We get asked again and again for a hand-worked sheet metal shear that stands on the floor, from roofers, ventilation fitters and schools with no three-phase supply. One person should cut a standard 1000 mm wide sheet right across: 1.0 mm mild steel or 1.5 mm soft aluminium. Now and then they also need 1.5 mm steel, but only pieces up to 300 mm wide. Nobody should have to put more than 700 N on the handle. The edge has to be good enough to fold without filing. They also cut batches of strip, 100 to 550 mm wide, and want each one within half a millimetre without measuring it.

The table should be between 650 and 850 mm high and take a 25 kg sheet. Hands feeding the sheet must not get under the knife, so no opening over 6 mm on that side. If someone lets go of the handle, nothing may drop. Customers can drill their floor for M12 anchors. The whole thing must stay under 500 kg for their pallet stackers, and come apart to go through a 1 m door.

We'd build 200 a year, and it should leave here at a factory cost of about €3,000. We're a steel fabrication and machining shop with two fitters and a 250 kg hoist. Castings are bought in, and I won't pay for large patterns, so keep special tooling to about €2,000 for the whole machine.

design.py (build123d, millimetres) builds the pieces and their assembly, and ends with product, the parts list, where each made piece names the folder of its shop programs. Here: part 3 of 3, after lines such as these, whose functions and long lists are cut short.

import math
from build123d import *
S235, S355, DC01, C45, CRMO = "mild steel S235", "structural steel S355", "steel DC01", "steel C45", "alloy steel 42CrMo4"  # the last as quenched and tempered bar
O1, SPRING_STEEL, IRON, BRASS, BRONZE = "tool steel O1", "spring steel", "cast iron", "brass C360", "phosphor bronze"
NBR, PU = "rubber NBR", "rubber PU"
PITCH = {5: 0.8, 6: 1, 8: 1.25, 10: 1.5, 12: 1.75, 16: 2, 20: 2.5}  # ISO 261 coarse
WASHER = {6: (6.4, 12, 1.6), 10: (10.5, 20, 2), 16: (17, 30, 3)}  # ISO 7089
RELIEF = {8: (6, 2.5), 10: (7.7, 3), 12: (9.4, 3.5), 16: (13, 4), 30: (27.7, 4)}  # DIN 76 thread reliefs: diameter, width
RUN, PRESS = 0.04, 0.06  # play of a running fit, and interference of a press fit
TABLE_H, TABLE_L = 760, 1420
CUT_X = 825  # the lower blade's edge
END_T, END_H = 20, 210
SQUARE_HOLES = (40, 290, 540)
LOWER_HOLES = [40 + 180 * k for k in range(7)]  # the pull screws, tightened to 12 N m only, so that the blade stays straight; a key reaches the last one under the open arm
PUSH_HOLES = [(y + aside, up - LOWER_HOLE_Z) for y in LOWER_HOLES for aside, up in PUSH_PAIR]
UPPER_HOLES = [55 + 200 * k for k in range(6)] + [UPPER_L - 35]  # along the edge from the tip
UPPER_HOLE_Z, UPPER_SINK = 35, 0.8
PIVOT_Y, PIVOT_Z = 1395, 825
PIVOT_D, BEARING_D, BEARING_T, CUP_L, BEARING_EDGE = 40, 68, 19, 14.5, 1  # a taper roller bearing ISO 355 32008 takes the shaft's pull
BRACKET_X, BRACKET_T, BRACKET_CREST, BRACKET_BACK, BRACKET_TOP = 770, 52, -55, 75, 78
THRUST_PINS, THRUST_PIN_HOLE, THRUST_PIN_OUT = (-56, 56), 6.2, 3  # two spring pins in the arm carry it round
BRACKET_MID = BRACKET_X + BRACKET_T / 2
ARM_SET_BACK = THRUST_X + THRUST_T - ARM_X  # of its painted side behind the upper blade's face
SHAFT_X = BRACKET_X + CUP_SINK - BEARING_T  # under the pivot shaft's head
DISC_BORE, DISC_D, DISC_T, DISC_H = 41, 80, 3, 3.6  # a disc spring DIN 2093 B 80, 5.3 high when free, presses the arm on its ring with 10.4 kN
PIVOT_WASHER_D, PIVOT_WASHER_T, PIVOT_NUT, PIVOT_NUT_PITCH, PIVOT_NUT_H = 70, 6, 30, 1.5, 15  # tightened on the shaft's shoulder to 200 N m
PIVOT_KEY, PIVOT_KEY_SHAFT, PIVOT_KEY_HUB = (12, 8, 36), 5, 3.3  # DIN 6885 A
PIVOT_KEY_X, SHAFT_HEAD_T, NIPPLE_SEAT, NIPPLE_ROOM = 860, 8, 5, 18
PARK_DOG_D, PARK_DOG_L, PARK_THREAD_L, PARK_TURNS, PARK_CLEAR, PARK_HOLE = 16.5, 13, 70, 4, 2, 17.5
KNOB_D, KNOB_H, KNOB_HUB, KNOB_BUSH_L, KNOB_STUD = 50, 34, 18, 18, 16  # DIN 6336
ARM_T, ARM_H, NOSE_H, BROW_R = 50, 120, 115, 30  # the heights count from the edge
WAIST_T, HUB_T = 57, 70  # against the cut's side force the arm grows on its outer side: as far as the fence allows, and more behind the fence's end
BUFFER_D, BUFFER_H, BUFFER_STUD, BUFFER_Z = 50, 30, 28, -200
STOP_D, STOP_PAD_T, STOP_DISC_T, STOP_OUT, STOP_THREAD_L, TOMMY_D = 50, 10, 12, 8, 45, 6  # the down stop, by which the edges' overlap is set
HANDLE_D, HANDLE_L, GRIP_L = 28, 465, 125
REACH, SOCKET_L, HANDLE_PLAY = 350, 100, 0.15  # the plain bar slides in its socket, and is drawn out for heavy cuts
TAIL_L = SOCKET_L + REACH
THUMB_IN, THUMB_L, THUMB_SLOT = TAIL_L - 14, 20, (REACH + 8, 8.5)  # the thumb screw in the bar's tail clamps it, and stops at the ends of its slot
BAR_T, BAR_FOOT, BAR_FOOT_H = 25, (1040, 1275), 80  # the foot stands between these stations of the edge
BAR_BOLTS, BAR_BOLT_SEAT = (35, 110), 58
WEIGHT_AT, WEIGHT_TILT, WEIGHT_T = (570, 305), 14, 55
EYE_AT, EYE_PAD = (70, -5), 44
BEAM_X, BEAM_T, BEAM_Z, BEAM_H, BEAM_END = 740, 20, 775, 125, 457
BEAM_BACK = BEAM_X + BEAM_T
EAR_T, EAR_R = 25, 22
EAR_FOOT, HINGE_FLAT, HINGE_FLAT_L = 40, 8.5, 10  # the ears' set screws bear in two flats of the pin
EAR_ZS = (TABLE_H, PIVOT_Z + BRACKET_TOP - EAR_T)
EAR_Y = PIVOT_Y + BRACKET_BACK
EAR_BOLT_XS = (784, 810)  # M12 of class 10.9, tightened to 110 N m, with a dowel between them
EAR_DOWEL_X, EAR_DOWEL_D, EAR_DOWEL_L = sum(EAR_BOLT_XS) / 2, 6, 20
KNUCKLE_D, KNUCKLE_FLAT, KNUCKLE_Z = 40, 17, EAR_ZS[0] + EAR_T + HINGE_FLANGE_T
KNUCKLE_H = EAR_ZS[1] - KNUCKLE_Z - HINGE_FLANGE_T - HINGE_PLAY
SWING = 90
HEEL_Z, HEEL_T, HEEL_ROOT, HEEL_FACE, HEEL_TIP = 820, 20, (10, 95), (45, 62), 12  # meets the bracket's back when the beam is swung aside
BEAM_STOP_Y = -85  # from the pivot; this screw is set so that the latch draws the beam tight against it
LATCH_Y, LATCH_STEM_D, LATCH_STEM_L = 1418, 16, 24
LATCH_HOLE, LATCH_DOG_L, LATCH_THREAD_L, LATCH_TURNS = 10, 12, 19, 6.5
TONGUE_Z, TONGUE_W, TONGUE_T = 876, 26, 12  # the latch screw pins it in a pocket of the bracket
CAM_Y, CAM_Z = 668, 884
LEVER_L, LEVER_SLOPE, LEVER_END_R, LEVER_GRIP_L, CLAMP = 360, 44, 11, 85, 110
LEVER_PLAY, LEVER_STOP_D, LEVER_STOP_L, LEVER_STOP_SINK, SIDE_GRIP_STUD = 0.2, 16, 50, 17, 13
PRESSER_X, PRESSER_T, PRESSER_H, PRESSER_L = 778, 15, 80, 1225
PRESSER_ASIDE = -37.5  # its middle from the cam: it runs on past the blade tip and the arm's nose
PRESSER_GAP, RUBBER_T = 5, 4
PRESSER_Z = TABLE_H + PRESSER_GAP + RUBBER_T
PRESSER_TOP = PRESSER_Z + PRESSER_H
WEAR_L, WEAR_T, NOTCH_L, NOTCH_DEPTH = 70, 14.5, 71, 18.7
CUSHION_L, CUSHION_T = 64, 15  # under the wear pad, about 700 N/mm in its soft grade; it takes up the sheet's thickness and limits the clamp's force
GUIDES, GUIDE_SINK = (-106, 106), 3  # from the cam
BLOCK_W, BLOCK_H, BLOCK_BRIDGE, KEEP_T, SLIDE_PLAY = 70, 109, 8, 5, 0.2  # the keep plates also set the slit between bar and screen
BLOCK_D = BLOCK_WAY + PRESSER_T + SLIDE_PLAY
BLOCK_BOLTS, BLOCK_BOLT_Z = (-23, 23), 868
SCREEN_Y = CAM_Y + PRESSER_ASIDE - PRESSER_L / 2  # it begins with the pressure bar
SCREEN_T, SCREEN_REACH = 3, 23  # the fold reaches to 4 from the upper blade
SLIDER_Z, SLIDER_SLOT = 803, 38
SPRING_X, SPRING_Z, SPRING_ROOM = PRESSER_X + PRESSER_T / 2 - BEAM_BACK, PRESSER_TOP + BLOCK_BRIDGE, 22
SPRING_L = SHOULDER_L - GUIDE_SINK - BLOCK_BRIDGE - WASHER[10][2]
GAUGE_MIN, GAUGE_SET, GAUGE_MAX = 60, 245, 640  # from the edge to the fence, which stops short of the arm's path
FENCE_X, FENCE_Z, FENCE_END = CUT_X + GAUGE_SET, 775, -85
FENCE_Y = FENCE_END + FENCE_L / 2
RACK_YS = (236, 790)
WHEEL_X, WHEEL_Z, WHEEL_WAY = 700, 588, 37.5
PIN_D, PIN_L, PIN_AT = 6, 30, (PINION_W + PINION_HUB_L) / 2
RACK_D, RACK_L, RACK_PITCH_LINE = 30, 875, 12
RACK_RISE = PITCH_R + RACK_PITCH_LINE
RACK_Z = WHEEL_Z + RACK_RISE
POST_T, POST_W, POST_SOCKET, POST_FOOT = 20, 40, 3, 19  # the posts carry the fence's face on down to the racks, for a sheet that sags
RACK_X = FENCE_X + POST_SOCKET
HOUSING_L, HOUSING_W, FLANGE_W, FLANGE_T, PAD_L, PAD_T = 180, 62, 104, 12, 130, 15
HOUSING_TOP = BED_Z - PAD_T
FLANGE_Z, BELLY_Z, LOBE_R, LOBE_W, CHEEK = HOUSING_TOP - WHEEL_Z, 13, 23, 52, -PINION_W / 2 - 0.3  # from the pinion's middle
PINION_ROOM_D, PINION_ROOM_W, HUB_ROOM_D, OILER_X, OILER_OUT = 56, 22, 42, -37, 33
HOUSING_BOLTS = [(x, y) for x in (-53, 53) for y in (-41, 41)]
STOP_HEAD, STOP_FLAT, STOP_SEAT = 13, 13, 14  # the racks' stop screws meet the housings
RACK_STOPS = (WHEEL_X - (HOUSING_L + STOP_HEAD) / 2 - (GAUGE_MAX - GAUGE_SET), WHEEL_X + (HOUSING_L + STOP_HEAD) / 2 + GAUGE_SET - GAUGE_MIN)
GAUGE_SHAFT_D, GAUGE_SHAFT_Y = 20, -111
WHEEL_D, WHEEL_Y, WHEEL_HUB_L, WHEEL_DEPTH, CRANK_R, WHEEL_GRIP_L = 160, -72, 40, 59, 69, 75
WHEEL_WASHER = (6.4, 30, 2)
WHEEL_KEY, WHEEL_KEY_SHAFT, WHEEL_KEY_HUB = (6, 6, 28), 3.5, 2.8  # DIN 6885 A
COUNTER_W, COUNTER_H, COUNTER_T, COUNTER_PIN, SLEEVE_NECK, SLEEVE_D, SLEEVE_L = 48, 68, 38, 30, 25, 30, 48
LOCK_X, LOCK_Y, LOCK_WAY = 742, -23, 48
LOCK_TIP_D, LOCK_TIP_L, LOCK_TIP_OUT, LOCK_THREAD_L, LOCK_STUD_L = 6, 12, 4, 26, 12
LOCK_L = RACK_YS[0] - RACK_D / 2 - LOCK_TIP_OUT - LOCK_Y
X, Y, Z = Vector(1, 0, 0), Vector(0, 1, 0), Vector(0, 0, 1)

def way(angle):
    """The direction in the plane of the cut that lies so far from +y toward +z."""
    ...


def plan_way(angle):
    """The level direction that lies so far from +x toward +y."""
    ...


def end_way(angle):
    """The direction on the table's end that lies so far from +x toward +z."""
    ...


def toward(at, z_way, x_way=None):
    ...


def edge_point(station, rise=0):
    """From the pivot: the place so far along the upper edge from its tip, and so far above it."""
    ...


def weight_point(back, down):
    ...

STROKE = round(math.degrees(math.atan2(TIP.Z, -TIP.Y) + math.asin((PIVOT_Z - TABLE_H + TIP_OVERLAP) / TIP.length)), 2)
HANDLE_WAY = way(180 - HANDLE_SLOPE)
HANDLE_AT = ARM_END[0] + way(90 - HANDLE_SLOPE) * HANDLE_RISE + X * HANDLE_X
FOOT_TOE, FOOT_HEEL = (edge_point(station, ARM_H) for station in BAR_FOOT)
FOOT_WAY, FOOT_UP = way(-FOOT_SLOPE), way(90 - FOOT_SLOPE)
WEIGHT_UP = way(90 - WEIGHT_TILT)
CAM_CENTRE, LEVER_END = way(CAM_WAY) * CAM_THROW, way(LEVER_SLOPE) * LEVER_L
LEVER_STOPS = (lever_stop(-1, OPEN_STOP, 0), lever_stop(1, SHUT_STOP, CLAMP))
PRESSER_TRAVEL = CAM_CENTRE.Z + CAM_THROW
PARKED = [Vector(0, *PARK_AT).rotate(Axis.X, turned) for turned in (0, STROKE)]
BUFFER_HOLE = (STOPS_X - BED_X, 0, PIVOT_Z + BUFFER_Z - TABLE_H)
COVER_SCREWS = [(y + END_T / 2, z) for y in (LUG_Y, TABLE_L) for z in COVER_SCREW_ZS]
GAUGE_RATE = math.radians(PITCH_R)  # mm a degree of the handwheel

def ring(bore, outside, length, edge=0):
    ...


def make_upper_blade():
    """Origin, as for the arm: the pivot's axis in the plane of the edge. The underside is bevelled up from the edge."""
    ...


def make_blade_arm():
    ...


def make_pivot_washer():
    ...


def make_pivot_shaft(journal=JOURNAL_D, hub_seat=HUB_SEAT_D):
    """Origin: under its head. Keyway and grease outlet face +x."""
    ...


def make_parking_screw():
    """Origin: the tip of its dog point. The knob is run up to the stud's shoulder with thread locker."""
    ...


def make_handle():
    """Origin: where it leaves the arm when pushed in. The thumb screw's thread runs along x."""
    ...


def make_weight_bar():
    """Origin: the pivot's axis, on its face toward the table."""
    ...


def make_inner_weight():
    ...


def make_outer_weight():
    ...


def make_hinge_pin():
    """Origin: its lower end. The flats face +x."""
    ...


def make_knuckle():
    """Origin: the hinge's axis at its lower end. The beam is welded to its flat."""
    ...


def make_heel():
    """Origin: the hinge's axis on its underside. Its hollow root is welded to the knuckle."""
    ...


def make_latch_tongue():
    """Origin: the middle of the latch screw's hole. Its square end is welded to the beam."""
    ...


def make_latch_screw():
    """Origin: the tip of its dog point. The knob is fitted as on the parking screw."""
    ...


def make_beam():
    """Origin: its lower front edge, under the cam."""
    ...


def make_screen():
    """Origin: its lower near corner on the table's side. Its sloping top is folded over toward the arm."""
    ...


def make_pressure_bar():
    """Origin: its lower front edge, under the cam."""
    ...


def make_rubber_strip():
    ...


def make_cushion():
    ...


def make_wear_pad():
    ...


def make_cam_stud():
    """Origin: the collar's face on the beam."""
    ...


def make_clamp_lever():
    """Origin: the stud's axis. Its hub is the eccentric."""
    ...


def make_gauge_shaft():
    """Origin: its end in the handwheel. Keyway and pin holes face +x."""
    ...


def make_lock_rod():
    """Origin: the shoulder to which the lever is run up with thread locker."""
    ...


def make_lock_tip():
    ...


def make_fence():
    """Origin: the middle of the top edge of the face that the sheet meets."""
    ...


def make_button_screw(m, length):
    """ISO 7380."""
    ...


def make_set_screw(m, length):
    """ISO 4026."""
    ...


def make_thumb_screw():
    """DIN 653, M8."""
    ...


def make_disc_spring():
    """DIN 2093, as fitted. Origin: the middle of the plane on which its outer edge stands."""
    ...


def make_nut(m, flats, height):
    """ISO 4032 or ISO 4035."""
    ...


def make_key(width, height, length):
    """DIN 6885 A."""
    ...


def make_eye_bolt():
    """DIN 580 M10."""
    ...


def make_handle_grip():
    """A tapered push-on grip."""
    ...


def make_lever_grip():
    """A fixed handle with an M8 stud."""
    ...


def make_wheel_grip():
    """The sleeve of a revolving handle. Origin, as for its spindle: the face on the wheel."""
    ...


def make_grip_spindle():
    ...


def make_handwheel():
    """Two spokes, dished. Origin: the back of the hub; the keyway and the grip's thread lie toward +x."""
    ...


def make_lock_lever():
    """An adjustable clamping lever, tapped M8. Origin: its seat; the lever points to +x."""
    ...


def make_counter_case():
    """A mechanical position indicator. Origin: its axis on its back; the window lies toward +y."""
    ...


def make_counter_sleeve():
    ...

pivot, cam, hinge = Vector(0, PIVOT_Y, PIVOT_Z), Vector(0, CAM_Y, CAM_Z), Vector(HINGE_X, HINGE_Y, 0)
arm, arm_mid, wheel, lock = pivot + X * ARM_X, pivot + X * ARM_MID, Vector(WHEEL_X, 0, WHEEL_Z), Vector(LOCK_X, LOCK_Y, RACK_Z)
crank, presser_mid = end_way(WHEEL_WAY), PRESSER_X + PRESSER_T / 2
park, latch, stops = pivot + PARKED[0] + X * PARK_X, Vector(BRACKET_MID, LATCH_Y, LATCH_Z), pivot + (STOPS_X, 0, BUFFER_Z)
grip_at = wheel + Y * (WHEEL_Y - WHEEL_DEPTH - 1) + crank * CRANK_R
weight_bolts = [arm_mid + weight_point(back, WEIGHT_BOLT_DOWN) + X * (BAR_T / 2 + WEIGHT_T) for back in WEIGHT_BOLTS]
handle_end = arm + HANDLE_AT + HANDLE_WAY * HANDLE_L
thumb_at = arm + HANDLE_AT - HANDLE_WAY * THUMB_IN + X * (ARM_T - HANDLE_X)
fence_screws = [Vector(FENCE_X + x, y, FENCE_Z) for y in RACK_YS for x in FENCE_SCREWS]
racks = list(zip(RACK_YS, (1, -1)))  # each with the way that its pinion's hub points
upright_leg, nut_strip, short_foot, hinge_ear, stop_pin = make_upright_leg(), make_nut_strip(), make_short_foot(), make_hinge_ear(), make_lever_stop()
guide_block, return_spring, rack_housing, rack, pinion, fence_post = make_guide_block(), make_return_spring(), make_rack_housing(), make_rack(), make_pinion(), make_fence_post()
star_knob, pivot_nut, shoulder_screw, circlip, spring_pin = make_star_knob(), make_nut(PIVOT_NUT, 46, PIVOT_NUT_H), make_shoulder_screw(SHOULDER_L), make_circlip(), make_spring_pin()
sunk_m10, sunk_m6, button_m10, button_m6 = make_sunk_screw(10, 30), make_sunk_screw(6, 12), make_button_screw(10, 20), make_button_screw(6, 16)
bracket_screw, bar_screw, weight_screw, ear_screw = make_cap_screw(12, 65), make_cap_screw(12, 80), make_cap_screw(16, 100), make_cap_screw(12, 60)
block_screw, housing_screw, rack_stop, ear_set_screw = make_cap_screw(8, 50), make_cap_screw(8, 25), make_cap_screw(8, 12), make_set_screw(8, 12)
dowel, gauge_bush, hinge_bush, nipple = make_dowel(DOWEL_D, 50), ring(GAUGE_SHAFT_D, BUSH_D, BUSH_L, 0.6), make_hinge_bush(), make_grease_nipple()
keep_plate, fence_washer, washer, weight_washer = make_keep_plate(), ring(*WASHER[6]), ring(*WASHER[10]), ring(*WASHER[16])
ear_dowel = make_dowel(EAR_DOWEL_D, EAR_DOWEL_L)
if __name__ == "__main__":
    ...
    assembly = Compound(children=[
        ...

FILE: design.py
        *[toward(arm + (ARM_SET_BACK - THRUST_PIN_OUT, y, 0), -X) * spring_pin for y in THRUST_PINS],  # Ring pin
        toward(pivot + X * SHAFT_X, X, Z) * make_pivot_shaft(),  # Pivot shaft-1
        toward(pivot + X * (SHAFT_X + NIPPLE_SEAT), -X) * nipple,  # Grease nipple-1
        Location(pivot + (PIVOT_KEY_X, 0, PIVOT_D / 2 - PIVOT_KEY_SHAFT)) * make_key(*PIVOT_KEY),  # Pivot key-1
        toward(arm + X * HUB_T, X) * make_disc_spring(),  # Disc spring-1
        toward(arm + X * (HUB_T + DISC_H), X) * make_pivot_washer(),  # Pivot washer-1
        *[toward(arm + X * (HUB_T + DISC_H + PIVOT_WASHER_T + k * PIVOT_NUT_H), X) * pivot_nut for k in range(2)],  # Pivot nut
        toward(park, X) * make_parking_screw(),  # Parking screw-1
        toward(park + X * (PARK_DOG_L + PARK_THREAD_L), X) * star_knob,  # Star knob-1

        Location(arm) * make_blade_arm(),  # Blade arm-1
        Location(arm) * make_upper_blade(),  # Upper blade-1
        *[toward(arm + edge_point(station, UPPER_HOLE_Z) + X * UPPER_SINK, -X) * sunk_m10 for station in UPPER_HOLES],  # Upper blade screw
        toward(arm + HANDLE_AT, HANDLE_WAY, X) * make_handle(),  # Handle-1
        toward(handle_end, HANDLE_WAY) * make_handle_grip(),  # Handle grip-1
        toward(thumb_at, X) * make_thumb_screw(),  # Thumb screw-1
        Location(arm_mid - X * BAR_T / 2) * make_weight_bar(),  # Weight bar-1
        *[toward(arm_mid + FOOT_TOE + FOOT_WAY * along + FOOT_UP * BAR_BOLT_SEAT, FOOT_UP) * bar_screw for along in BAR_BOLTS],  # Weight bar screw
        toward(arm_mid + weight_point(0, 0) - X * (BAR_T / 2 + WEIGHT_T), WEIGHT_UP, X) * make_inner_weight(),  # Inner weight-1
        toward(arm_mid + weight_point(0, 0) + X * BAR_T / 2, WEIGHT_UP, X) * make_outer_weight(),  # Outer weight-1
        *[toward(at, X) * weight_washer for at in weight_bolts],  # Weight washer
        *[toward(at + X * WASHER[16][2], X) * weight_screw for at in weight_bolts],  # Weight screw
        toward(arm_mid + weight_point(*EYE_AT), WEIGHT_UP, way(-WEIGHT_TILT)) * make_eye_bolt(),  # Eye bolt-1

        *[Location(hinge + Z * z) * hinge_ear for z in EAR_ZS],  # Hinge ear
        *[toward((x, EAR_Y + EAR_FOOT, z + EAR_T / 2), Y) * ear_screw for z in EAR_ZS for x in EAR_BOLT_XS],  # Ear screw
        *[toward((EAR_DOWEL_X, EAR_Y - EAR_DOWEL_L / 2, z + EAR_T / 2), Y) * ear_dowel for z in EAR_ZS],  # Ear dowel
        toward(hinge + Z * EAR_ZS[0], Z, Y) * make_hinge_pin(),  # Hinge pin-1
        *[toward(hinge + (0, HINGE_FLAT + 12, z + EAR_T / 2), Y) * ear_set_screw for z in EAR_ZS],  # Ear set screw
        toward(pivot + (BEAM_BACK + 0.55 * 8, BEAM_STOP_Y, 0), -X) * make_button_screw(8, 20),  # Beam stop screw-1
        toward(pivot + (BRACKET_X, BEAM_STOP_Y, 0), -X) * make_nut(8, 13, 4),  # Beam stop nut-1
        Location(latch) * make_latch_screw(),  # Latch screw-1
        Location(latch + Z * (LATCH_DOG_L + LATCH_THREAD_L + LATCH_STEM_L)) * star_knob,  # Star knob-2
        Location(hinge + Z * KNUCKLE_Z) * make_knuckle(),  # Knuckle-1
        toward(hinge + Z * KNUCKLE_Z, -Z) * hinge_bush,  # Hinge bush-1
        toward(hinge + Z * (KNUCKLE_Z + KNUCKLE_H), Z) * hinge_bush,  # Hinge bush-2
        Location(hinge + Z * HEEL_Z) * make_heel(),  # Heel-1
        Location((BRACKET_MID, LATCH_Y, TONGUE_Z)) * make_latch_tongue(),  # Latch tongue-1
        Location((BEAM_X, CAM_Y, BEAM_Z)) * make_beam(),  # Beam-1
        *[Location((BEAM_BACK, CAM_Y + y, BEAM_Z)) * guide_block for y in GUIDES],  # Guide block
        *[Location((BEAM_BACK + BLOCK_D, CAM_Y + y, BEAM_Z)) * keep_plate for y in GUIDES],  # Keep plate
        Location((BEAM_BACK + BLOCK_D + KEEP_T, SCREEN_Y, BEAM_Z)) * make_screen(),  # Screen-1
        *[toward((BEAM_BACK + BLOCK_D + KEEP_T + SCREEN_T, CAM_Y + guide + y, BLOCK_BOLT_Z), X) * block_screw for guide in GUIDES for y in BLOCK_BOLTS],  # Block screw
        *[toward(cam + stop + X * (BEAM_BACK - LEVER_STOP_SINK), X) * stop_pin for stop in LEVER_STOPS],  # Lever stop
        toward(cam + X * BEAM_BACK, X) * make_cam_stud(),  # Cam stud-1
        toward(cam + X * BEAM_X, -X) * make_button_screw(10, 25),  # Stud screw-1
        toward(cam + X * (PRESSER_X + PRESSER_T + LEVER_PLAY), X) * circlip,  # Circlip-1
        Location(cam + X * PRESSER_X) * make_clamp_lever(),  # Clamp lever-1
        toward(cam + LEVER_END + X * PRESSER_X, -X) * make_lever_grip(),  # Lever grip-1
        Location((PRESSER_X, CAM_Y, PRESSER_Z)) * make_pressure_bar(),  # Pressure bar-1
        Location((PRESSER_X, CAM_Y + PRESSER_ASIDE, PRESSER_Z - RUBBER_T)) * make_rubber_strip(),  # Rubber strip-1
        Location((PRESSER_X, CAM_Y, PRESSER_TOP - NOTCH_DEPTH)) * make_cushion(),  # Cushion-1
        Location((PRESSER_X, CAM_Y, PRESSER_TOP - NOTCH_DEPTH + CUSHION_T)) * make_wear_pad(),  # Wear pad-1
        *[Location((presser_mid, CAM_Y + y, PRESSER_TOP - GUIDE_SINK)) * shoulder_screw for y in GUIDES],  # Guide screw
        toward((PRESSER_X, CAM_Y, SLIDER_Z), -X) * shoulder_screw,  # Guide screw-3
        *[Location((presser_mid, CAM_Y + y, SPRING_Z)) * return_spring for y in GUIDES],  # Return spring
        *[Location((presser_mid, CAM_Y + y, SPRING_Z + SPRING_L)) * washer for y in GUIDES],  # Guide washer

        *[toward(wheel + Y * y, Z, X * hub) * rack_housing for y, hub in racks],  # Rack housing
        *[toward((WHEEL_X + x, rack_y + y, HOUSING_TOP - FLANGE_T), -Z) * housing_screw for rack_y in RACK_YS for x, y in HOUSING_BOLTS],  # Housing screw
        *[toward(wheel + (hub * OILER_X, y - hub * OILER_OUT, RACK_RISE), -Y * hub) * nipple for y, hub in racks],  # Grease nipple
        *[toward(wheel + Y * (y + hub * CHEEK), -Y * hub) * gauge_bush for y, hub in racks],  # Gauge bush
        toward(wheel, -Y) * gauge_bush,  # Gauge bush-3
        *[Location((RACK_X, y, RACK_Z)) * rack for y in RACK_YS],  # Rack
        *[toward((x, y + STOP_FLAT, RACK_Z), Y) * rack_stop for y in RACK_YS for x in RACK_STOPS],  # Rack stop screw
        *[Location((FENCE_X, y, RACK_Z)) * fence_post for y in RACK_YS],  # Fence post
        *[toward((FENCE_X + POST_T, y, RACK_Z), X) * sunk_m10 for y in RACK_YS],  # Post screw
        Location((FENCE_X, FENCE_Y, FENCE_Z)) * make_fence(),  # Fence-1
        *[Location(at) * fence_washer for at in fence_screws],  # Fence washer
        *[Location(at + Z * WASHER[6][2]) * button_m6 for at in fence_screws],  # Fence screw
        toward(wheel + Y * GAUGE_SHAFT_Y, Y, crank) * make_gauge_shaft(),  # Gauge shaft-1
        *[toward(wheel + Y * y, Y * hub, crank) * pinion for y, hub in racks],  # Pinion
        *[toward(wheel + Y * (y + hub * PIN_AT) + crank * PIN_L / 2, crank) * spring_pin for y, hub in racks],  # Spring pin
        toward(wheel - Y * END_T, -Y, X) * make_counter_case(),  # Counter case-1
        toward(wheel - Y * END_T, -Y, crank) * make_counter_sleeve(),  # Counter sleeve-1
        toward(wheel - Y * (END_T + (COUNTER_T + SLEEVE_L) / 2) + crank * ((GAUGE_SHAFT_D - RUN) / 2 + 5), crank) * make_set_screw(5, 5),  # Counter set screw-1
        toward(wheel + Y * WHEEL_Y, Y) * circlip,  # Circlip-2
        toward(wheel + Y * (WHEEL_Y - WHEEL_HUB_L / 2) + crank * (GAUGE_SHAFT_D / 2 - WHEEL_KEY_SHAFT), crank, Y) * make_key(*WHEEL_KEY),  # Wheel key-1
        toward(wheel + Y * WHEEL_Y, -Y, crank) * make_handwheel(),  # Handwheel-1
        toward(grip_at, -Y) * make_grip_spindle(),  # Grip spindle-1
        toward(grip_at, -Y) * make_wheel_grip(),  # Wheel grip-1

        toward(wheel + Y * (WHEEL_Y - WHEEL_HUB_L), -Y) * ring(*WHEEL_WASHER),  # Wheel washer-1
        toward(wheel + Y * (WHEEL_Y - WHEEL_HUB_L - WHEEL_WASHER[2]), -Y) * button_m6,  # Wheel screw-1
        toward(lock, Y) * make_lock_rod(),  # Lock rod-1
        toward(lock + Y * (LOCK_L + LOCK_TIP_OUT), -Y) * make_lock_tip(),  # Lock tip-1
        toward(lock, -Y, end_way(LOCK_WAY)) * make_lock_lever(),  # Lock lever-1
    ])

    BLUE, YELLOW, BLACK, BRIGHT = "#1f5c9e paint", "#f0dc6e paint", "blackened steel", "bright steel"

    def thread(male, d, start, end, pitch=None):
        return {"male": male, "d": d, "pitch": pitch or PITCH[d], "from": list(start), "to": list(end)}

    def unit(name, material, finish, grams, *threads):
        return {"bought": name, "material": material, "finish": finish, "grams": grams, "threads": list(threads)}

    def copies(name, count, first=1):
        return [f"{name}-{k}" for k in range(first, first + count)]

    def put(what, side, travel):
        return {"put": [what] if isinstance(what, str) else what, "from": list(side), "travel": travel}

    def group(name, first, *steps):
        return {"group": name, "steps": [{"put": [first]}, *steps]}

    made = {
        **dict.fromkeys(["Bed tube", "Near end plate", "Far end plate", "Stop lug", "Stop tie", "Gauge pad", "Apron", "Rib", "Leg cap", "Leaning leg", "Long foot", "Gusset", "Upright leg", "Nut strip", "Short foot"], (S235, BLUE)),
        **dict.fromkeys(["Blade seat", "Table top", "Squaring stop"], (S235, BRIGHT)),
        **dict.fromkeys(["Lower blade", "Upper blade"], (O1, BRIGHT)),
        **dict.fromkeys(["Pivot bracket", "Blade arm", "Beam", "Knuckle", "Heel", "Latch tongue"], (S355, BLUE)),
        **dict.fromkeys(["Pivot shaft", "Parking screw", "Latch screw", "Handle", "Hinge pin", "Lever stop", "Lock rod"], (CRMO, BLACK)),
        **dict.fromkeys(["Weight bar", "Inner weight", "Outer weight"], (S235, YELLOW)),
        **dict.fromkeys(["Guide block", "Keep plate", "Pressure bar", "Fence post", "Fence"], (S235, BLACK)),
        **dict.fromkeys(["Pivot washer", "Stop screw", "Cam stud", "Clamp lever", "Wear pad", "Rack", "Pinion"], (C45, BLACK)),
        "Hinge ear": (S355, BLACK),
        "Thrust ring": (BRONZE, "bronze"),
        "Return spring": (SPRING_STEEL, BLACK),
        "Rubber strip": (NBR, "black rubber"),
        "Gauge shaft": (C45, BRIGHT),
        **dict.fromkeys(["Stop cover", "Screen"], (DC01, BLUE)),
        **dict.fromkeys(["Stop pad", "Cushion"], (PU, "black rubber")),
        "Rack housing": (IRON, "black paint"),
        "Lock tip": (BRASS, "brass"),
    }
    pieces = {name: {"folder": name.lower().replace(" ", "_"), "material": material, "finish": finish} for name, (material, finish) in made.items()}
    latch_hole, lock_hole = Vector(BRACKET_T / 2, LATCH_Y - PIVOT_Y, BRACKET_TOP), Vector(LOCK_X - WHEEL_X, 0, RACK_Z - WHEEL_Z)
    pieces["Parking screw"]["threads"] = [thread(True, 20, Z * PARK_DOG_L, Z * (PARK_DOG_L + PARK_THREAD_L))]
    pieces["Blade arm"]["threads"] = [thread(False, 20, PARKED[0] + X * ARM_SET_BACK, PARKED[0] + X * ARM_T)]
    pieces["Latch screw"]["threads"] = [thread(True, 12, Z * LATCH_DOG_L, Z * (LATCH_DOG_L + LATCH_THREAD_L - RELIEF[12][1]))]
    pieces["Pivot bracket"]["threads"] = [thread(False, 12, latch_hole, latch_hole - Z * LATCH_THREAD_L)]
    pieces["Stop screw"]["threads"] = [thread(True, 16, Z * (STOP_DISC_T + RELIEF[16][1]), Z * (STOP_DISC_T + STOP_THREAD_L))]
    pieces["Far end plate"]["threads"] = [thread(False, 16, BUFFER_HOLE, Y * END_T + BUFFER_HOLE)]
    pieces["Lock rod"]["threads"] = [thread(True, 12, Z * (LOCK_L - LOCK_THREAD_L), Z * LOCK_L)]
    pieces["Rack housing"]["threads"] = [thread(False, 12, lock_hole - Y * HOUSING_W / 2, lock_hole - Y * RACK_D / 2)]
    # The pivot nuts, with their fine thread, are sold as DIN 439
    standard = {
        "Leg screw": "ISO7380 M10x20", "Squaring screw": "ISO10642 M6x12", "Lower blade screw": "ISO10642 M10x30", "Upper blade screw": "ISO10642 M10x30",
        "Bracket screw": "ISO4762 M12x65", "Bracket dowel": "ISO2338 10x50", "Pivot nut": "ISO4035 M30x1.5", "Blade push screw": "ISO4026 M10x12",
        "Weight bar screw": "ISO4762 M12x80", "Weight screw": "ISO4762 M16x100", "Ear screw": "ISO4762 M12x60", "Ear set screw": "ISO4026 M8x12",
        "Stop nut": "ISO4032 M16", "Beam stop screw": "ISO7380 M8x20", "Beam stop nut": "ISO4035 M8", "Block screw": "ISO4762 M8x50", "Stud screw": "ISO7380 M10x25",
        "Guide washer": "ISO7089 M10", "Housing screw": "ISO4762 M8x25", "Rack stop screw": "ISO4762 M8x12", "Post screw": "ISO10642 M10x30",
        "Weight washer": "ISO7089 M16", "Fence washer": "ISO7089 M6", "Fence screw": "ISO7380 M6x16", "Counter set screw": "ISO4026 M5x5", "Wheel screw": "ISO7380 M6x16",
        "Cover screw": "ISO7380 M6x10", "Levelling screw": "ISO4026 M8x20", "Ear dowel": "ISO2338 6x20",
    }
    pieces.update({name: {"bought": size} for name, size in standard.items()})
    for name in ("Squaring screw", "Lower blade screw", "Upper blade screw"):
        pieces[name]["finish"] = BRIGHT
    pieces["Fence washer"]["finish"] = BLACK
    counter = f"mechanical position indicator, hollow shaft 20, {360 * GAUGE_RATE:.1f} mm a turn"  # geared to order
    bearing = "taper roller bearing 32008, 40 x 68 x 19"
    units = {
        "Buffer": unit("rubber stop buffer 50 x 30, one stud M10 x 28, 380 N/mm", "rubber NR", "black rubber", 115, thread(True, 10, Z * 0, -Z * BUFFER_STUD)),
        "Grease nipple": unit("grease nipple M6, DIN 71412 A, straight", "zinc steel", "zinc steel", 3.1, thread(True, 6, -Z * 5.5, Z * 0)),
        "Pivot key": unit("parallel key DIN6885 A 12 x 8 x 36, steel C45", C45, BRIGHT, 25),
        "Wheel key": unit("parallel key DIN6885 A 6 x 6 x 28, steel C45", C45, BRIGHT, 7.6),
        "Star knob": unit("star knob 50, M10 threaded bush, DIN 6336", "PA6-GF30", "black plastic", 42, thread(False, 10, Z * 0, Z * KNOB_BUSH_L)),
        "Handle grip": unit("tapered push-on grip 29 x 125, bore 18", "PVC", "#3a3c40 plastic", 50),
        "Bearing cup": unit(bearing, "bearing steel 100Cr6", "ground steel", 89),
        "Bearing cone": unit(bearing, "bearing steel 100Cr6 ring and rollers, pressed steel cage", "ground steel", 181),
        "Pivot bush": unit("wrapped composite bush 40 x 44 x 30", "steel, lined with bronze and PTFE", "zinc steel", 59),
        "Disc spring": unit("disc spring 80 x 41 x 3 to DIN 2093 B, 5.3 high, 10400 N as fitted at 3.6", "spring steel 51CrV4", BLACK, 87),
        "Lever grip": unit("fixed handle 25 x 85, M8 stud", "PA6-GF30 on steel", "black plastic", 55, thread(True, 8, Z * 0, -Z * SIDE_GRIP_STUD)),
        "Wheel grip": unit("revolving handle 23 x 75, M8 stud", "PA6-GF30", "black plastic", 23),
        "Grip spindle": unit("revolving handle 23 x 75, M8 stud", "steel", BLACK, 51, thread(True, 8, Z * 0, -Z * SIDE_GRIP_STUD)),
        "Eye bolt": unit("eye bolt DIN580 M10, 230 kg, steel C15E, zinc-plated", "forged steel C15E", "zinc steel", 93, thread(True, 10, Z * 0, -Z * 17)),
        "Circlip": {**unit("shaft circlip DIN 471 20 x 1.2, groove 19 x 1.3", "spring steel", BLACK, 1.3), "flexible": True},
        "Guide screw": unit("shoulder screw 10 x 40, M8, ISO 7379, 12.9", "alloy steel 12.9", BLACK, 39, thread(True, 8, -Z * 2.8, -Z * 13)),
        "Thumb screw": unit("knurled thumb screw M8 x 20, low, head 30 x 6", "steel", BLACK, 38.7, thread(True, 8, Z * 0, -Z * THUMB_L)),
        "Gauge bush": unit("sintered bronze bush 20 x 26 x 20", "sintered bronze SINT-A50, oil-soaked", "bronze", 28.6),
        "Hinge bush": unit("flanged composite bush 20 x 23 x 16.5, flange 30", "steel, lined with bronze and PTFE", "zinc steel", 16),
        **{name: unit("slotted spring pin ISO 8752 6 x 30, heavy duty, 26.04 kN", "spring steel", BLACK, 3.9) for name in ("Spring pin", "Ring pin")},
        "Counter case": unit(counter, "PA6-GF30", "#c9c9c4 plastic", 75),
        "Counter sleeve": unit(counter, "steel", BLACK, 82, thread(False, 5, Vector(GAUGE_SHAFT_D / 2, 0, (COUNTER_T + SLEEVE_L) / 2), Vector(SLEEVE_D / 2, 0, (COUNTER_T + SLEEVE_L) / 2))),
        "Handwheel": unit("two-spoke handwheel 160, steel hub 20 H7 with keyway 6", "PA6-GF30", "black plastic", 400, thread(False, 8, Vector(CRANK_R, 0, WHEEL_DEPTH + 1), Vector(CRANK_R, 0, WHEEL_DEPTH - 1 - SIDE_GRIP_STUD))),
        "Wheel washer": unit("large washer 6.4 x 30 x 2", "steel", BLACK, 10.6),
        "Lock lever": unit("tapped clamping lever M8, lever 63 mm, zinc", "zinc die casting", "black paint", 57, thread(False, 8, Z * 0, Z * 13)),
    }
    gauge_range = [GAUGE_MIN - GAUGE_SET, GAUGE_MAX - GAUGE_SET]
    strip = 80

    product = {
        "name": "Hand-lever table guillotine shear 1010 x 1.6",
        "yearly": 200,
        "pieces": {**pieces, **units},
        "bodies": {
            "frame": ["Bed tube-1"],
            "arm": ["Blade arm-1", "Upper blade-1", *copies("Upper blade screw", len(UPPER_HOLES)), "Pivot shaft-1", "Grease nipple-1", "Pivot key-1", "Pivot washer-1", *copies("Pivot nut", 2),
                    "Bearing cone-1", "Thrust ring-1", *copies("Ring pin", 2), "Disc spring-1",
                    "Weight bar-1", *copies("Weight bar screw", 2), "Inner weight-1", "Outer weight-1", *copies("Weight washer", 2), *copies("Weight screw", 2), "Eye bolt-1"],
            "handle": ["Handle-1", "Handle grip-1"],
            "thumb screw": ["Thumb screw-1"],
            "parking screw": ["Parking screw-1", "Star knob-1"],
            "latch screw": ["Latch screw-1", "Star knob-2"],
            "beam": ["Beam-1", "Knuckle-1", *copies("Hinge bush", 2), "Heel-1", "Latch tongue-1", *copies("Guide block", 2), *copies("Keep plate", 2), "Screen-1",
                     *copies("Block screw", 4), *copies("Lever stop", 2), "Cam stud-1", "Stud screw-1", "Circlip-1", *copies("Return spring", 2)],
            "clamp lever": ["Clamp lever-1", "Lever grip-1"],
            "pressure bar": ["Pressure bar-1", "Rubber strip-1", "Cushion-1", "Wear pad-1", *copies("Guide screw", 3), *copies("Guide washer", 2)],
            "handwheel": ["Gauge shaft-1", *copies("Pinion", 2), *copies("Spring pin", 2), "Counter sleeve-1", "Counter set screw-1", "Circlip-2", "Wheel key-1", "Handwheel-1", "Grip spindle-1", "Wheel washer-1", "Wheel screw-1"],
            "wheel grip": ["Wheel grip-1"],
            "gauge": [*copies("Rack", 2), *copies("Rack stop screw", 4), *copies("Fence post", 2), *copies("Post screw", 2), "Fence-1", *copies("Fence washer", 4), *copies("Fence screw", 4)],
            "gauge lock": ["Lock rod-1", "Lock tip-1", "Lock lever-1"],
        },
        "joins": [
            # MAG fillet welds; the top and the seat are stitched
            *[["Bed tube-1", other, "weld"] for other in ("Blade seat-1", "Near end plate-1", "Far end plate-1", "Stop lug-1", *copies("Gauge pad", 2), *copies("Leg cap", 2), *copies("Rib", 3), "Table top-1")],
            *[["Blade seat-1", other, "weld"] for other in ("Near end plate-1", "Far end plate-1", "Stop lug-1")],
            *[["Stop tie-1", other, "weld"] for other in ("Far end plate-1", "Stop lug-1")],  # fillets of 10 on top and outside, 5 underneath; at the lug also inside
            ["Leg cap-2", "Far end plate-1", "weld"],  # the bed's seam runs on over the cap's ledge and down its edge
            *[["Apron-1", other, "weld"] for other in ("Bed tube-1", "Table top-1", *copies("Rib", 3))],
            *[["Table top-1", other, "weld"] for other in ("Blade seat-1", *copies("Rib", 3))],
            *[[f"{one}-{k}", f"{other}-{k}", "weld"] for k in (1, 2) for one, other in (
                ("Leaning leg", "Leg cap"), ("Leaning leg", "Long foot"), ("Gusset", "Leaning leg"), ("Gusset", "Long foot"), ("Upright leg", "Short foot"), ("Nut strip", "Upright leg"))],
            *[[one, other, "weld"] for one, other in (("Knuckle-1", "Beam-1"), ("Heel-1", "Knuckle-1"), ("Latch tongue-1", "Beam-1"))],
            *[[one, other, "press"] for one, other in (("Bearing cup-1", "Pivot bracket-1"), ("Pivot bush-1", "Pivot bracket-1"), ("Bearing cone-1", "Pivot shaft-1"))],
            *[[f"{pin}-{k}", other, "press"] for k in (1, 2) for pin, other in (("Ring pin", "Blade arm-1"), ("Ear dowel", "Pivot bracket-1"))],
            *[[bush, "Knuckle-1", "press"] for bush in copies("Hinge bush", 2)],
            *[[pin, "Blade seat-1", "press"] for pin in copies("Bracket dowel", 2)],  # the lower blade is afterwards set to the plane that they give the arm
            *[[pin, "Beam-1", "press"] for pin in copies("Lever stop", 2)],
            *[[one, other, "glue"] for one, other in (("Rubber strip-1", "Pressure bar-1"), ("Cushion-1", "Pressure bar-1"), ("Wear pad-1", "Cushion-1"), ("Stop pad-1", "Stop screw-1"), ("Handle grip-1", "Handle-1"))],
            *[[f"Gauge bush-{k}", seat, "press"] for k, seat in enumerate((*copies("Rack housing", 2), "Near end plate-1"), 1)],
            *[[f"Spring pin-{k}", f"Pinion-{k}", "press"] for k in (1, 2)],
            ["Lock tip-1", "Lock rod-1", "press"],
            # Thread locker secures the knobs and grips, and the weight, stud, guide, wheel, ear, lower blade, blade push and ear set screws
        ],
        "joints": [
            # The four hand screws have the ranges of their use; turned further back, they come out
            {"name": "cut", "type": "hinge", "on": "frame", "moves": "arm", "at": pivot + X * BRACKET_MID, "axis": X, "range": [0, STROKE], "holds_by": ["Thrust ring-1", "Pivot bracket-1"]},
            {"name": "reach", "type": "slide", "on": "arm", "moves": "handle", "at": arm + HANDLE_AT, "axis": HANDLE_WAY, "range": [0, REACH], "after": {"reach lock": 180}, "holds_by": ["Thumb screw-1", "Blade arm-1"]},
            {"name": "reach lock", "type": "screw", "on": "handle", "moves": "thumb screw", "at": thumb_at, "axis": X, "pitch": PITCH[8], "range": [0, 180]},
            {"name": "park", "type": "screw", "on": "arm", "moves": "parking screw", "at": arm_mid + PARKED[0], "axis": -X, "pitch": PITCH[20], "range": [0, 360 * PARK_TURNS]},
            {"name": "swing", "type": "hinge", "on": "frame", "moves": "beam", "at": hinge + Z * PIVOT_Z, "axis": -Z, "range": [0, SWING], "after": {"latch": 360 * LATCH_TURNS}, "holds_by": ["Latch screw-1", "Latch tongue-1"]},
            {"name": "latch", "type": "screw", "on": "frame", "moves": "latch screw", "at": latch + Z * (LATCH_DOG_L + LATCH_THREAD_L), "axis": Z, "pitch": PITCH[12], "range": [0, 360 * LATCH_TURNS]},
            {"name": "clamp", "type": "hinge", "on": "beam", "moves": "clamp lever", "at": cam + X * presser_mid, "axis": X, "range": [0, CLAMP], "holds_by": ["Wear pad-1", "Clamp lever-1"]},
            # The range is the wear pad's: the bar stops on the sheet after 3.4 to 5, and the cushion and the beam give the rest
            {"name": "press", "type": "slide", "on": "beam", "moves": "pressure bar", "at": [presser_mid, CAM_Y, PRESSER_TOP], "axis": -Z, "range": [0, PRESSER_TRAVEL]},
            {"name": "wheel", "type": "hinge", "on": "frame", "moves": "handwheel", "at": wheel, "axis": Y, "range": [end / GAUGE_RATE for end in gauge_range], "after": {"gauge lock": 90}},
            {"name": "grip", "type": "hinge", "on": "handwheel", "moves": "wheel grip", "at": grip_at - Y * WHEEL_GRIP_L / 2, "axis": Y},
            {"name": "gauge", "type": "slide", "on": "frame", "moves": "gauge", "at": [WHEEL_X, RACK_YS[0], RACK_Z], "axis": X, "range": gauge_range, "after": {"gauge lock": 90}, "holds_by": ["Lock tip-1", "Rack-1"]},
            {"name": "gauge lock", "type": "screw", "on": "frame", "moves": "gauge lock", "at": lock + Y * LOCK_L, "axis": -Y, "pitch": PITCH[12], "range": [0, 90]},
        ],
        "stops": [
            {"joint": "cut", "at": 0, "between": ["Blade arm-1", "Buffer-1"]},
            {"joint": "cut", "at": STROKE, "between": ["Blade arm-1", "Stop pad-1"]},
            {"joint": "park", "at": 360 * PARK_TURNS, "between": ["Parking screw-1", "Pivot bracket-1"]},
            {"joint": "latch", "at": 0, "between": ["Latch screw-1", "Pivot bracket-1"]},
            *[{"joint": "reach", "at": end, "between": ["Thumb screw-1", "Blade arm-1"]} for end in (0, REACH)],
            {"joint": "swing", "at": 0, "between": ["Beam-1", "Beam stop screw-1"]},
            {"joint": "swing", "at": SWING, "between": ["Heel-1", "Pivot bracket-1"]},
            {"joint": "clamp", "at": 0, "between": ["Clamp lever-1", "Lever stop-1"]},
            {"joint": "clamp", "at": CLAMP, "between": ["Clamp lever-1", "Lever stop-2"]},
            {"joint": "gauge", "at": gauge_range[0], "between": ["Rack stop screw-2", "Rack housing-1"]},
            {"joint": "gauge", "at": gauge_range[1], "between": ["Rack stop screw-1", "Rack housing-1"]},
        ],
        "couples": [{"follows": "gauge", "drive": "wheel", "ratio": GAUGE_RATE, "between": ["Rack-1", "Pinion-1"]}],
        "followers": [{"joint": "press", "between": ["Wear pad-1", "Clamp lever-1"], "toward": -1}],
        "springs": [{"copy": f"Return spring-{k}", "from": ["beam", [presser_mid, CAM_Y + y, SPRING_Z]], "to": ["pressure bar", [presser_mid, CAM_Y + y, SPRING_Z + SPRING_L]]} for k, y in enumerate(GUIDES, 1)],
        # Every axis is worked by hand: there are no drives, supplies or cables.
        "tools": [{"on": "Table top-1", "at": [CUT_X / 2, FENCE_Y, TABLE_H], "payload_kg": 25}],  # a steel sheet of 1010 x 2000 x 1.6
        "carries": [{"on": ["Table top-1"], "newtons": 250}],
        "order": [
            {"put": ["Bed tube-1"]},
            put("Blade seat-1", X, 60),
            put(["Stop lug-1", *copies("Gauge pad", 2)], -Z, 80),
            *[entry for k in (1, 2) for entry in (
                group(f"leaning leg {k}", f"Leaning leg-{k}", put(f"Leg cap-{k}", Z, 30), put(f"Long foot-{k}", -Z, 30), put(f"Gusset-{k}", -X, 120)),
                put(f"@leaning leg {k}", -Z, 100))],
            put("Near end plate-1", -Y, 60),
            put("Far end plate-1", Y, 60),
            put("Stop tie-1", X, 100),
            put(copies("Rib", 3), -X, 60),
            put("Apron-1", -X, 700),
            put("Table top-1", Z, 40),  # the welded frame is now stress-relieved, machined and painted
            *[entry for k in (1, 2) for entry in (
                group(f"upright leg {k}", f"Upright leg-{k}", put(f"Nut strip-{k}", Z, 200), put(f"Short foot-{k}", -Z, 30)),
                put(f"@upright leg {k}", -Z, 220))],
            put(copies("Leg screw", 2), -Y, 30),
            put(copies("Leg screw", 2, 3), Y, 30),
            put(copies("Levelling screw", 2), Z, 15),

            *[entry for k, (_, hub) in enumerate(racks, 1) for entry in (
                group(f"housing {k}", f"Rack housing-{k}", put(f"Gauge bush-{k}", Y * hub, 90), put(f"Grease nipple-{k + 1}", -Y * hub, 30)),
                put(f"@housing {k}", -Z, 120))],
            put(copies("Housing screw", 8), -Z, 40),
            put("Gauge bush-3", -Y, 30),
            put(copies("Rack", 2), X, 600),
            put(copies("Rack stop screw", 4), Y, 30),
            put(copies("Pinion", 2), -Z, 90),
            put("Gauge shaft-1", -Y, 970),
            put(copies("Spring pin", 2), -crank, 50),
            group("lock", "Lock rod-1", put("Lock tip-1", Y, 20)),
            put("@lock", -Y, 360),
            put(["Counter case-1", "Counter sleeve-1"], -Y, 110),
            put("Counter set screw-1", crank, 15),
            put("Lock lever-1", -Y, 20),
            put("Circlip-2", -Y, 50),
            put("Wheel key-1", crank, 15),
            put("Handwheel-1", -Y, 50),
            put("Wheel washer-1", -Y, 30),
            put("Wheel screw-1", -Y, 40),
            put(["Grip spindle-1", "Wheel grip-1"], -Y, 20),
            put(copies("Fence post", 2), X, 20),
            put(copies("Post screw", 2), X, 40),
            put("Fence-1", Z, 70),
            put(copies("Fence washer", 4), Z, 10),
            put(copies("Fence screw", 4), Z, 25),

            put(copies("Blade push screw", len(PUSH_HOLES)), X, 25),
            put("Lower blade-1", X, 30),
            put(copies("Lower blade screw", len(LOWER_HOLES)), X, 40),
            put("Squaring stop-1", Z, 20),
            put(copies("Squaring screw", len(SQUARE_HOLES)), Z, 20),
            group("beam stop", "Beam stop screw-1", put("Beam stop nut-1", X, 25)),
            group("bracket", "Pivot bracket-1", put("Bearing cup-1", -X, 30), put("Pivot bush-1", X, 40), put(copies("Ear dowel", 2), Y, 20), put("@beam stop", -X, 30)),
            put("@bracket", Z, 40),
            *[{"put": pins, "path": [list(-Z * 70), list(X * 100)]} for pins in (copies("Bracket screw", 3), copies("Bracket dowel", 2))],
            put("Buffer-1", Y, 30),
            group("down stop", "Stop screw-1", put("Stop pad-1", -Y, 10)),
            put("@down stop", -Y, 40),
            put("Stop nut-1", Y, 25),
            group("pivot shaft", "Pivot shaft-1", put("Grease nipple-1", -X, 25), put("Bearing cone-1", X, 180)),
            put("@pivot shaft", -X, 180),
            put("Pivot key-1", Z, 20),
            group("arm", "Blade arm-1", put("Upper blade-1", -X, 30), put(copies("Upper blade screw", len(UPPER_HOLES)), -X, 40),
                  put(copies("Ring pin", 2), -X, 25), put("Thrust ring-1", -X, 15)),
            put("@arm", X, 130),
            put("Disc spring-1", X, 55),
            put("Pivot washer-1", X, 50),
            put("Pivot nut-1", X, 50),
            put("Pivot nut-2", X, 30),
            put("Parking screw-1", X, 80),  # it is run in before the arm leaves the hoist, and backed out when the counterweight is on
            put("Stop cover-1", X, 125),
            put(copies("Cover screw", len(COVER_SCREWS)), X, 20),
            put("Star knob-1", X, 25),
            put("Handle-1", HANDLE_WAY, TAIL_L + 10),
            put("Thumb screw-1", X, 25),
            put("Handle grip-1", HANDLE_WAY, GRIP_L),
            group("counterweight", "Weight bar-1", put("Eye bolt-1", WEIGHT_UP, 25), put("Inner weight-1", -X, 30), put("Outer weight-1", X, 30),
                  put(copies("Weight washer", 2), X, 20), put(copies("Weight screw", 2), X, 110)),
            put("@counterweight", FOOT_UP, 60),
            put(copies("Weight bar screw", 2), FOOT_UP, 110),

            put(copies("Hinge ear", 2), Y, 40),
            put(copies("Ear screw", 4), Y, 70),
            group("pressure bar", "Pressure bar-1", put("Rubber strip-1", -Z, 10), put("Cushion-1", Z, 30), put("Wear pad-1", Z, 20)),
            group("hold-down", "Beam-1",
                  put("Knuckle-1", Y, 30),
                  put("Heel-1", plan_way(sum(HEEL_ROOT) / 2), 30),
                  put("Latch tongue-1", X, 20),
                  put("Hinge bush-1", -Z, 20),
                  put("Hinge bush-2", Z, 20),
                  put(copies("Lever stop", 2), X, 25),
                  put("Cam stud-1", X, 30),
                  put("Stud screw-1", -X, 35),
                  put("Clamp lever-1", X, 30),
                  put("Circlip-1", X, 15),
                  put("Lever grip-1", -X, 20),
                  put(copies("Guide block", 2), X, 60),
                  put(copies("Keep plate", 2), X, 20),

                  put("@pressure bar", -Z, 100),
                  put("Guide screw-3", -X, 60),
                  put(copies("Return spring", 2), Z, 30),
                  put(copies("Guide washer", 2), Z, 10),
                  put(copies("Guide screw", 2), Z, 55),
                  put("Screen-1", X, 40),  # it would shut in the guide screws, so the beam lies flat until the block screws are in
                  put(copies("Block screw", 4), X, 70)),
            put("@hold-down", -X, 150),
            put("Hinge pin-1", -Z, 150),
            put(copies("Ear set screw", 2), Y, 20),
            put("Latch screw-1", Z, 35),
            put("Star knob-2", Z, 25),
        ],
        "show": [
            {"move": {"gauge lock": 90, "reach lock": 180}, "seconds": 0.2},
            {"move": {"wheel": (strip - GAUGE_SET) / GAUGE_RATE, "reach": REACH}, "seconds": 1.2},
            {"move": {"gauge lock": 0, "reach lock": 0}, "seconds": 0.2},
            {"move": {"clamp": CLAMP}, "seconds": 0.8},
            {"move": {"cut": STROKE}, "seconds": 1.4},
            {"move": {"cut": 0}, "seconds": 1},
            {"move": {"clamp": 0}, "seconds": 0.7},
            {"move": {"latch": 360 * LATCH_TURNS, "park": 360 * PARK_TURNS}, "seconds": 0.5},
            {"move": {"swing": SWING}, "seconds": 1},
        ],
        # Over the 1010 from the squaring stop the edges cross at 9.6 to 15 degrees; both blades have 58 HRC. Their gap is set to 0.06 where it is least, between the pull screws.
        # With the handle drawn out the leverage is at least 1.7, and mild steel of 1.0 takes 125 to 505 N (pushed in: 1.44, and up to 610 N).
        # The counterweight lifts the open arm with 41 to 56 N m, and the shut arm weighs down with 16 to 31. The thrust ring brakes with 47 to 70 N m, so a
        # released arm stays, or creeps the last 2 degrees. With no friction at all it would bring 6.8 J to the buffer, which takes 10.7 J in a quarter of its height.
        # The hold-down presses with 1200 N on sheet of 0.5, and with 1600 N on 1.6. That pulls the upper ear with 9.4 kN, half of what lifts its sole,
        # bends the hinge pin with 250 N/mm2 and presses its bushes with 50. The handwheel takes up to 4.2 N m, or 60 N.
        # The fence's lip meets a sheet that sags by 30, and the posts one that sags to the racks. Strips under 60 are cut to stops in the table's slots.
        # Unanchored, it tips at 10 degrees toward the gauge when that is right out. The offcut side has no guard, and the screen's far end is still open; the knife stops 35 above the racks.
        # Dismantled, its longest part is the welded frame, 1485 x 900 x 760, which is slung round its bed.
        "spec": {
            "size": [2720, 1160, 1550],
            "grams": 402000,
            "mates": [["Gauge shaft-1", "keyed shaft 20"], ["Pivot shaft-1", "keyed shaft 40"], ["Blade arm-1", "keyed hub 40"]],
            "work": [
                {"drive": "cut", "by": "arm", "out": "cut", "travel": STROKE, "newtons": 1100000},  # N mm, at the end of a full cut in aluminium of 1.6 or mild steel of 1.0
                {"drive": "clamp", "by": "hand", "out": "press", "travel": PRESSER_GAP, "newtons": 1500},
                {"drive": "wheel", "by": "hand", "out": "gauge", "travel": GAUGE_MAX - GAUGE_MIN, "newtons": 30},
            ],
            "loads": [
                {"on": "Lower blade-1", "newtons": 2300, "way": [0, 0, -1], "at": [CUT_X, FENCE_Y, TABLE_H]},  # shearing mild steel of 1.6
                {"joint": "cut", "newtons": 700},  # an operator's weight on the grip
                {"on": "Fence-1", "newtons": 200, "way": [1, 0, 0], "at": [FENCE_X, FENCE_Y, TABLE_H]},  # a sheet pushed against it
            ],
        },
    }
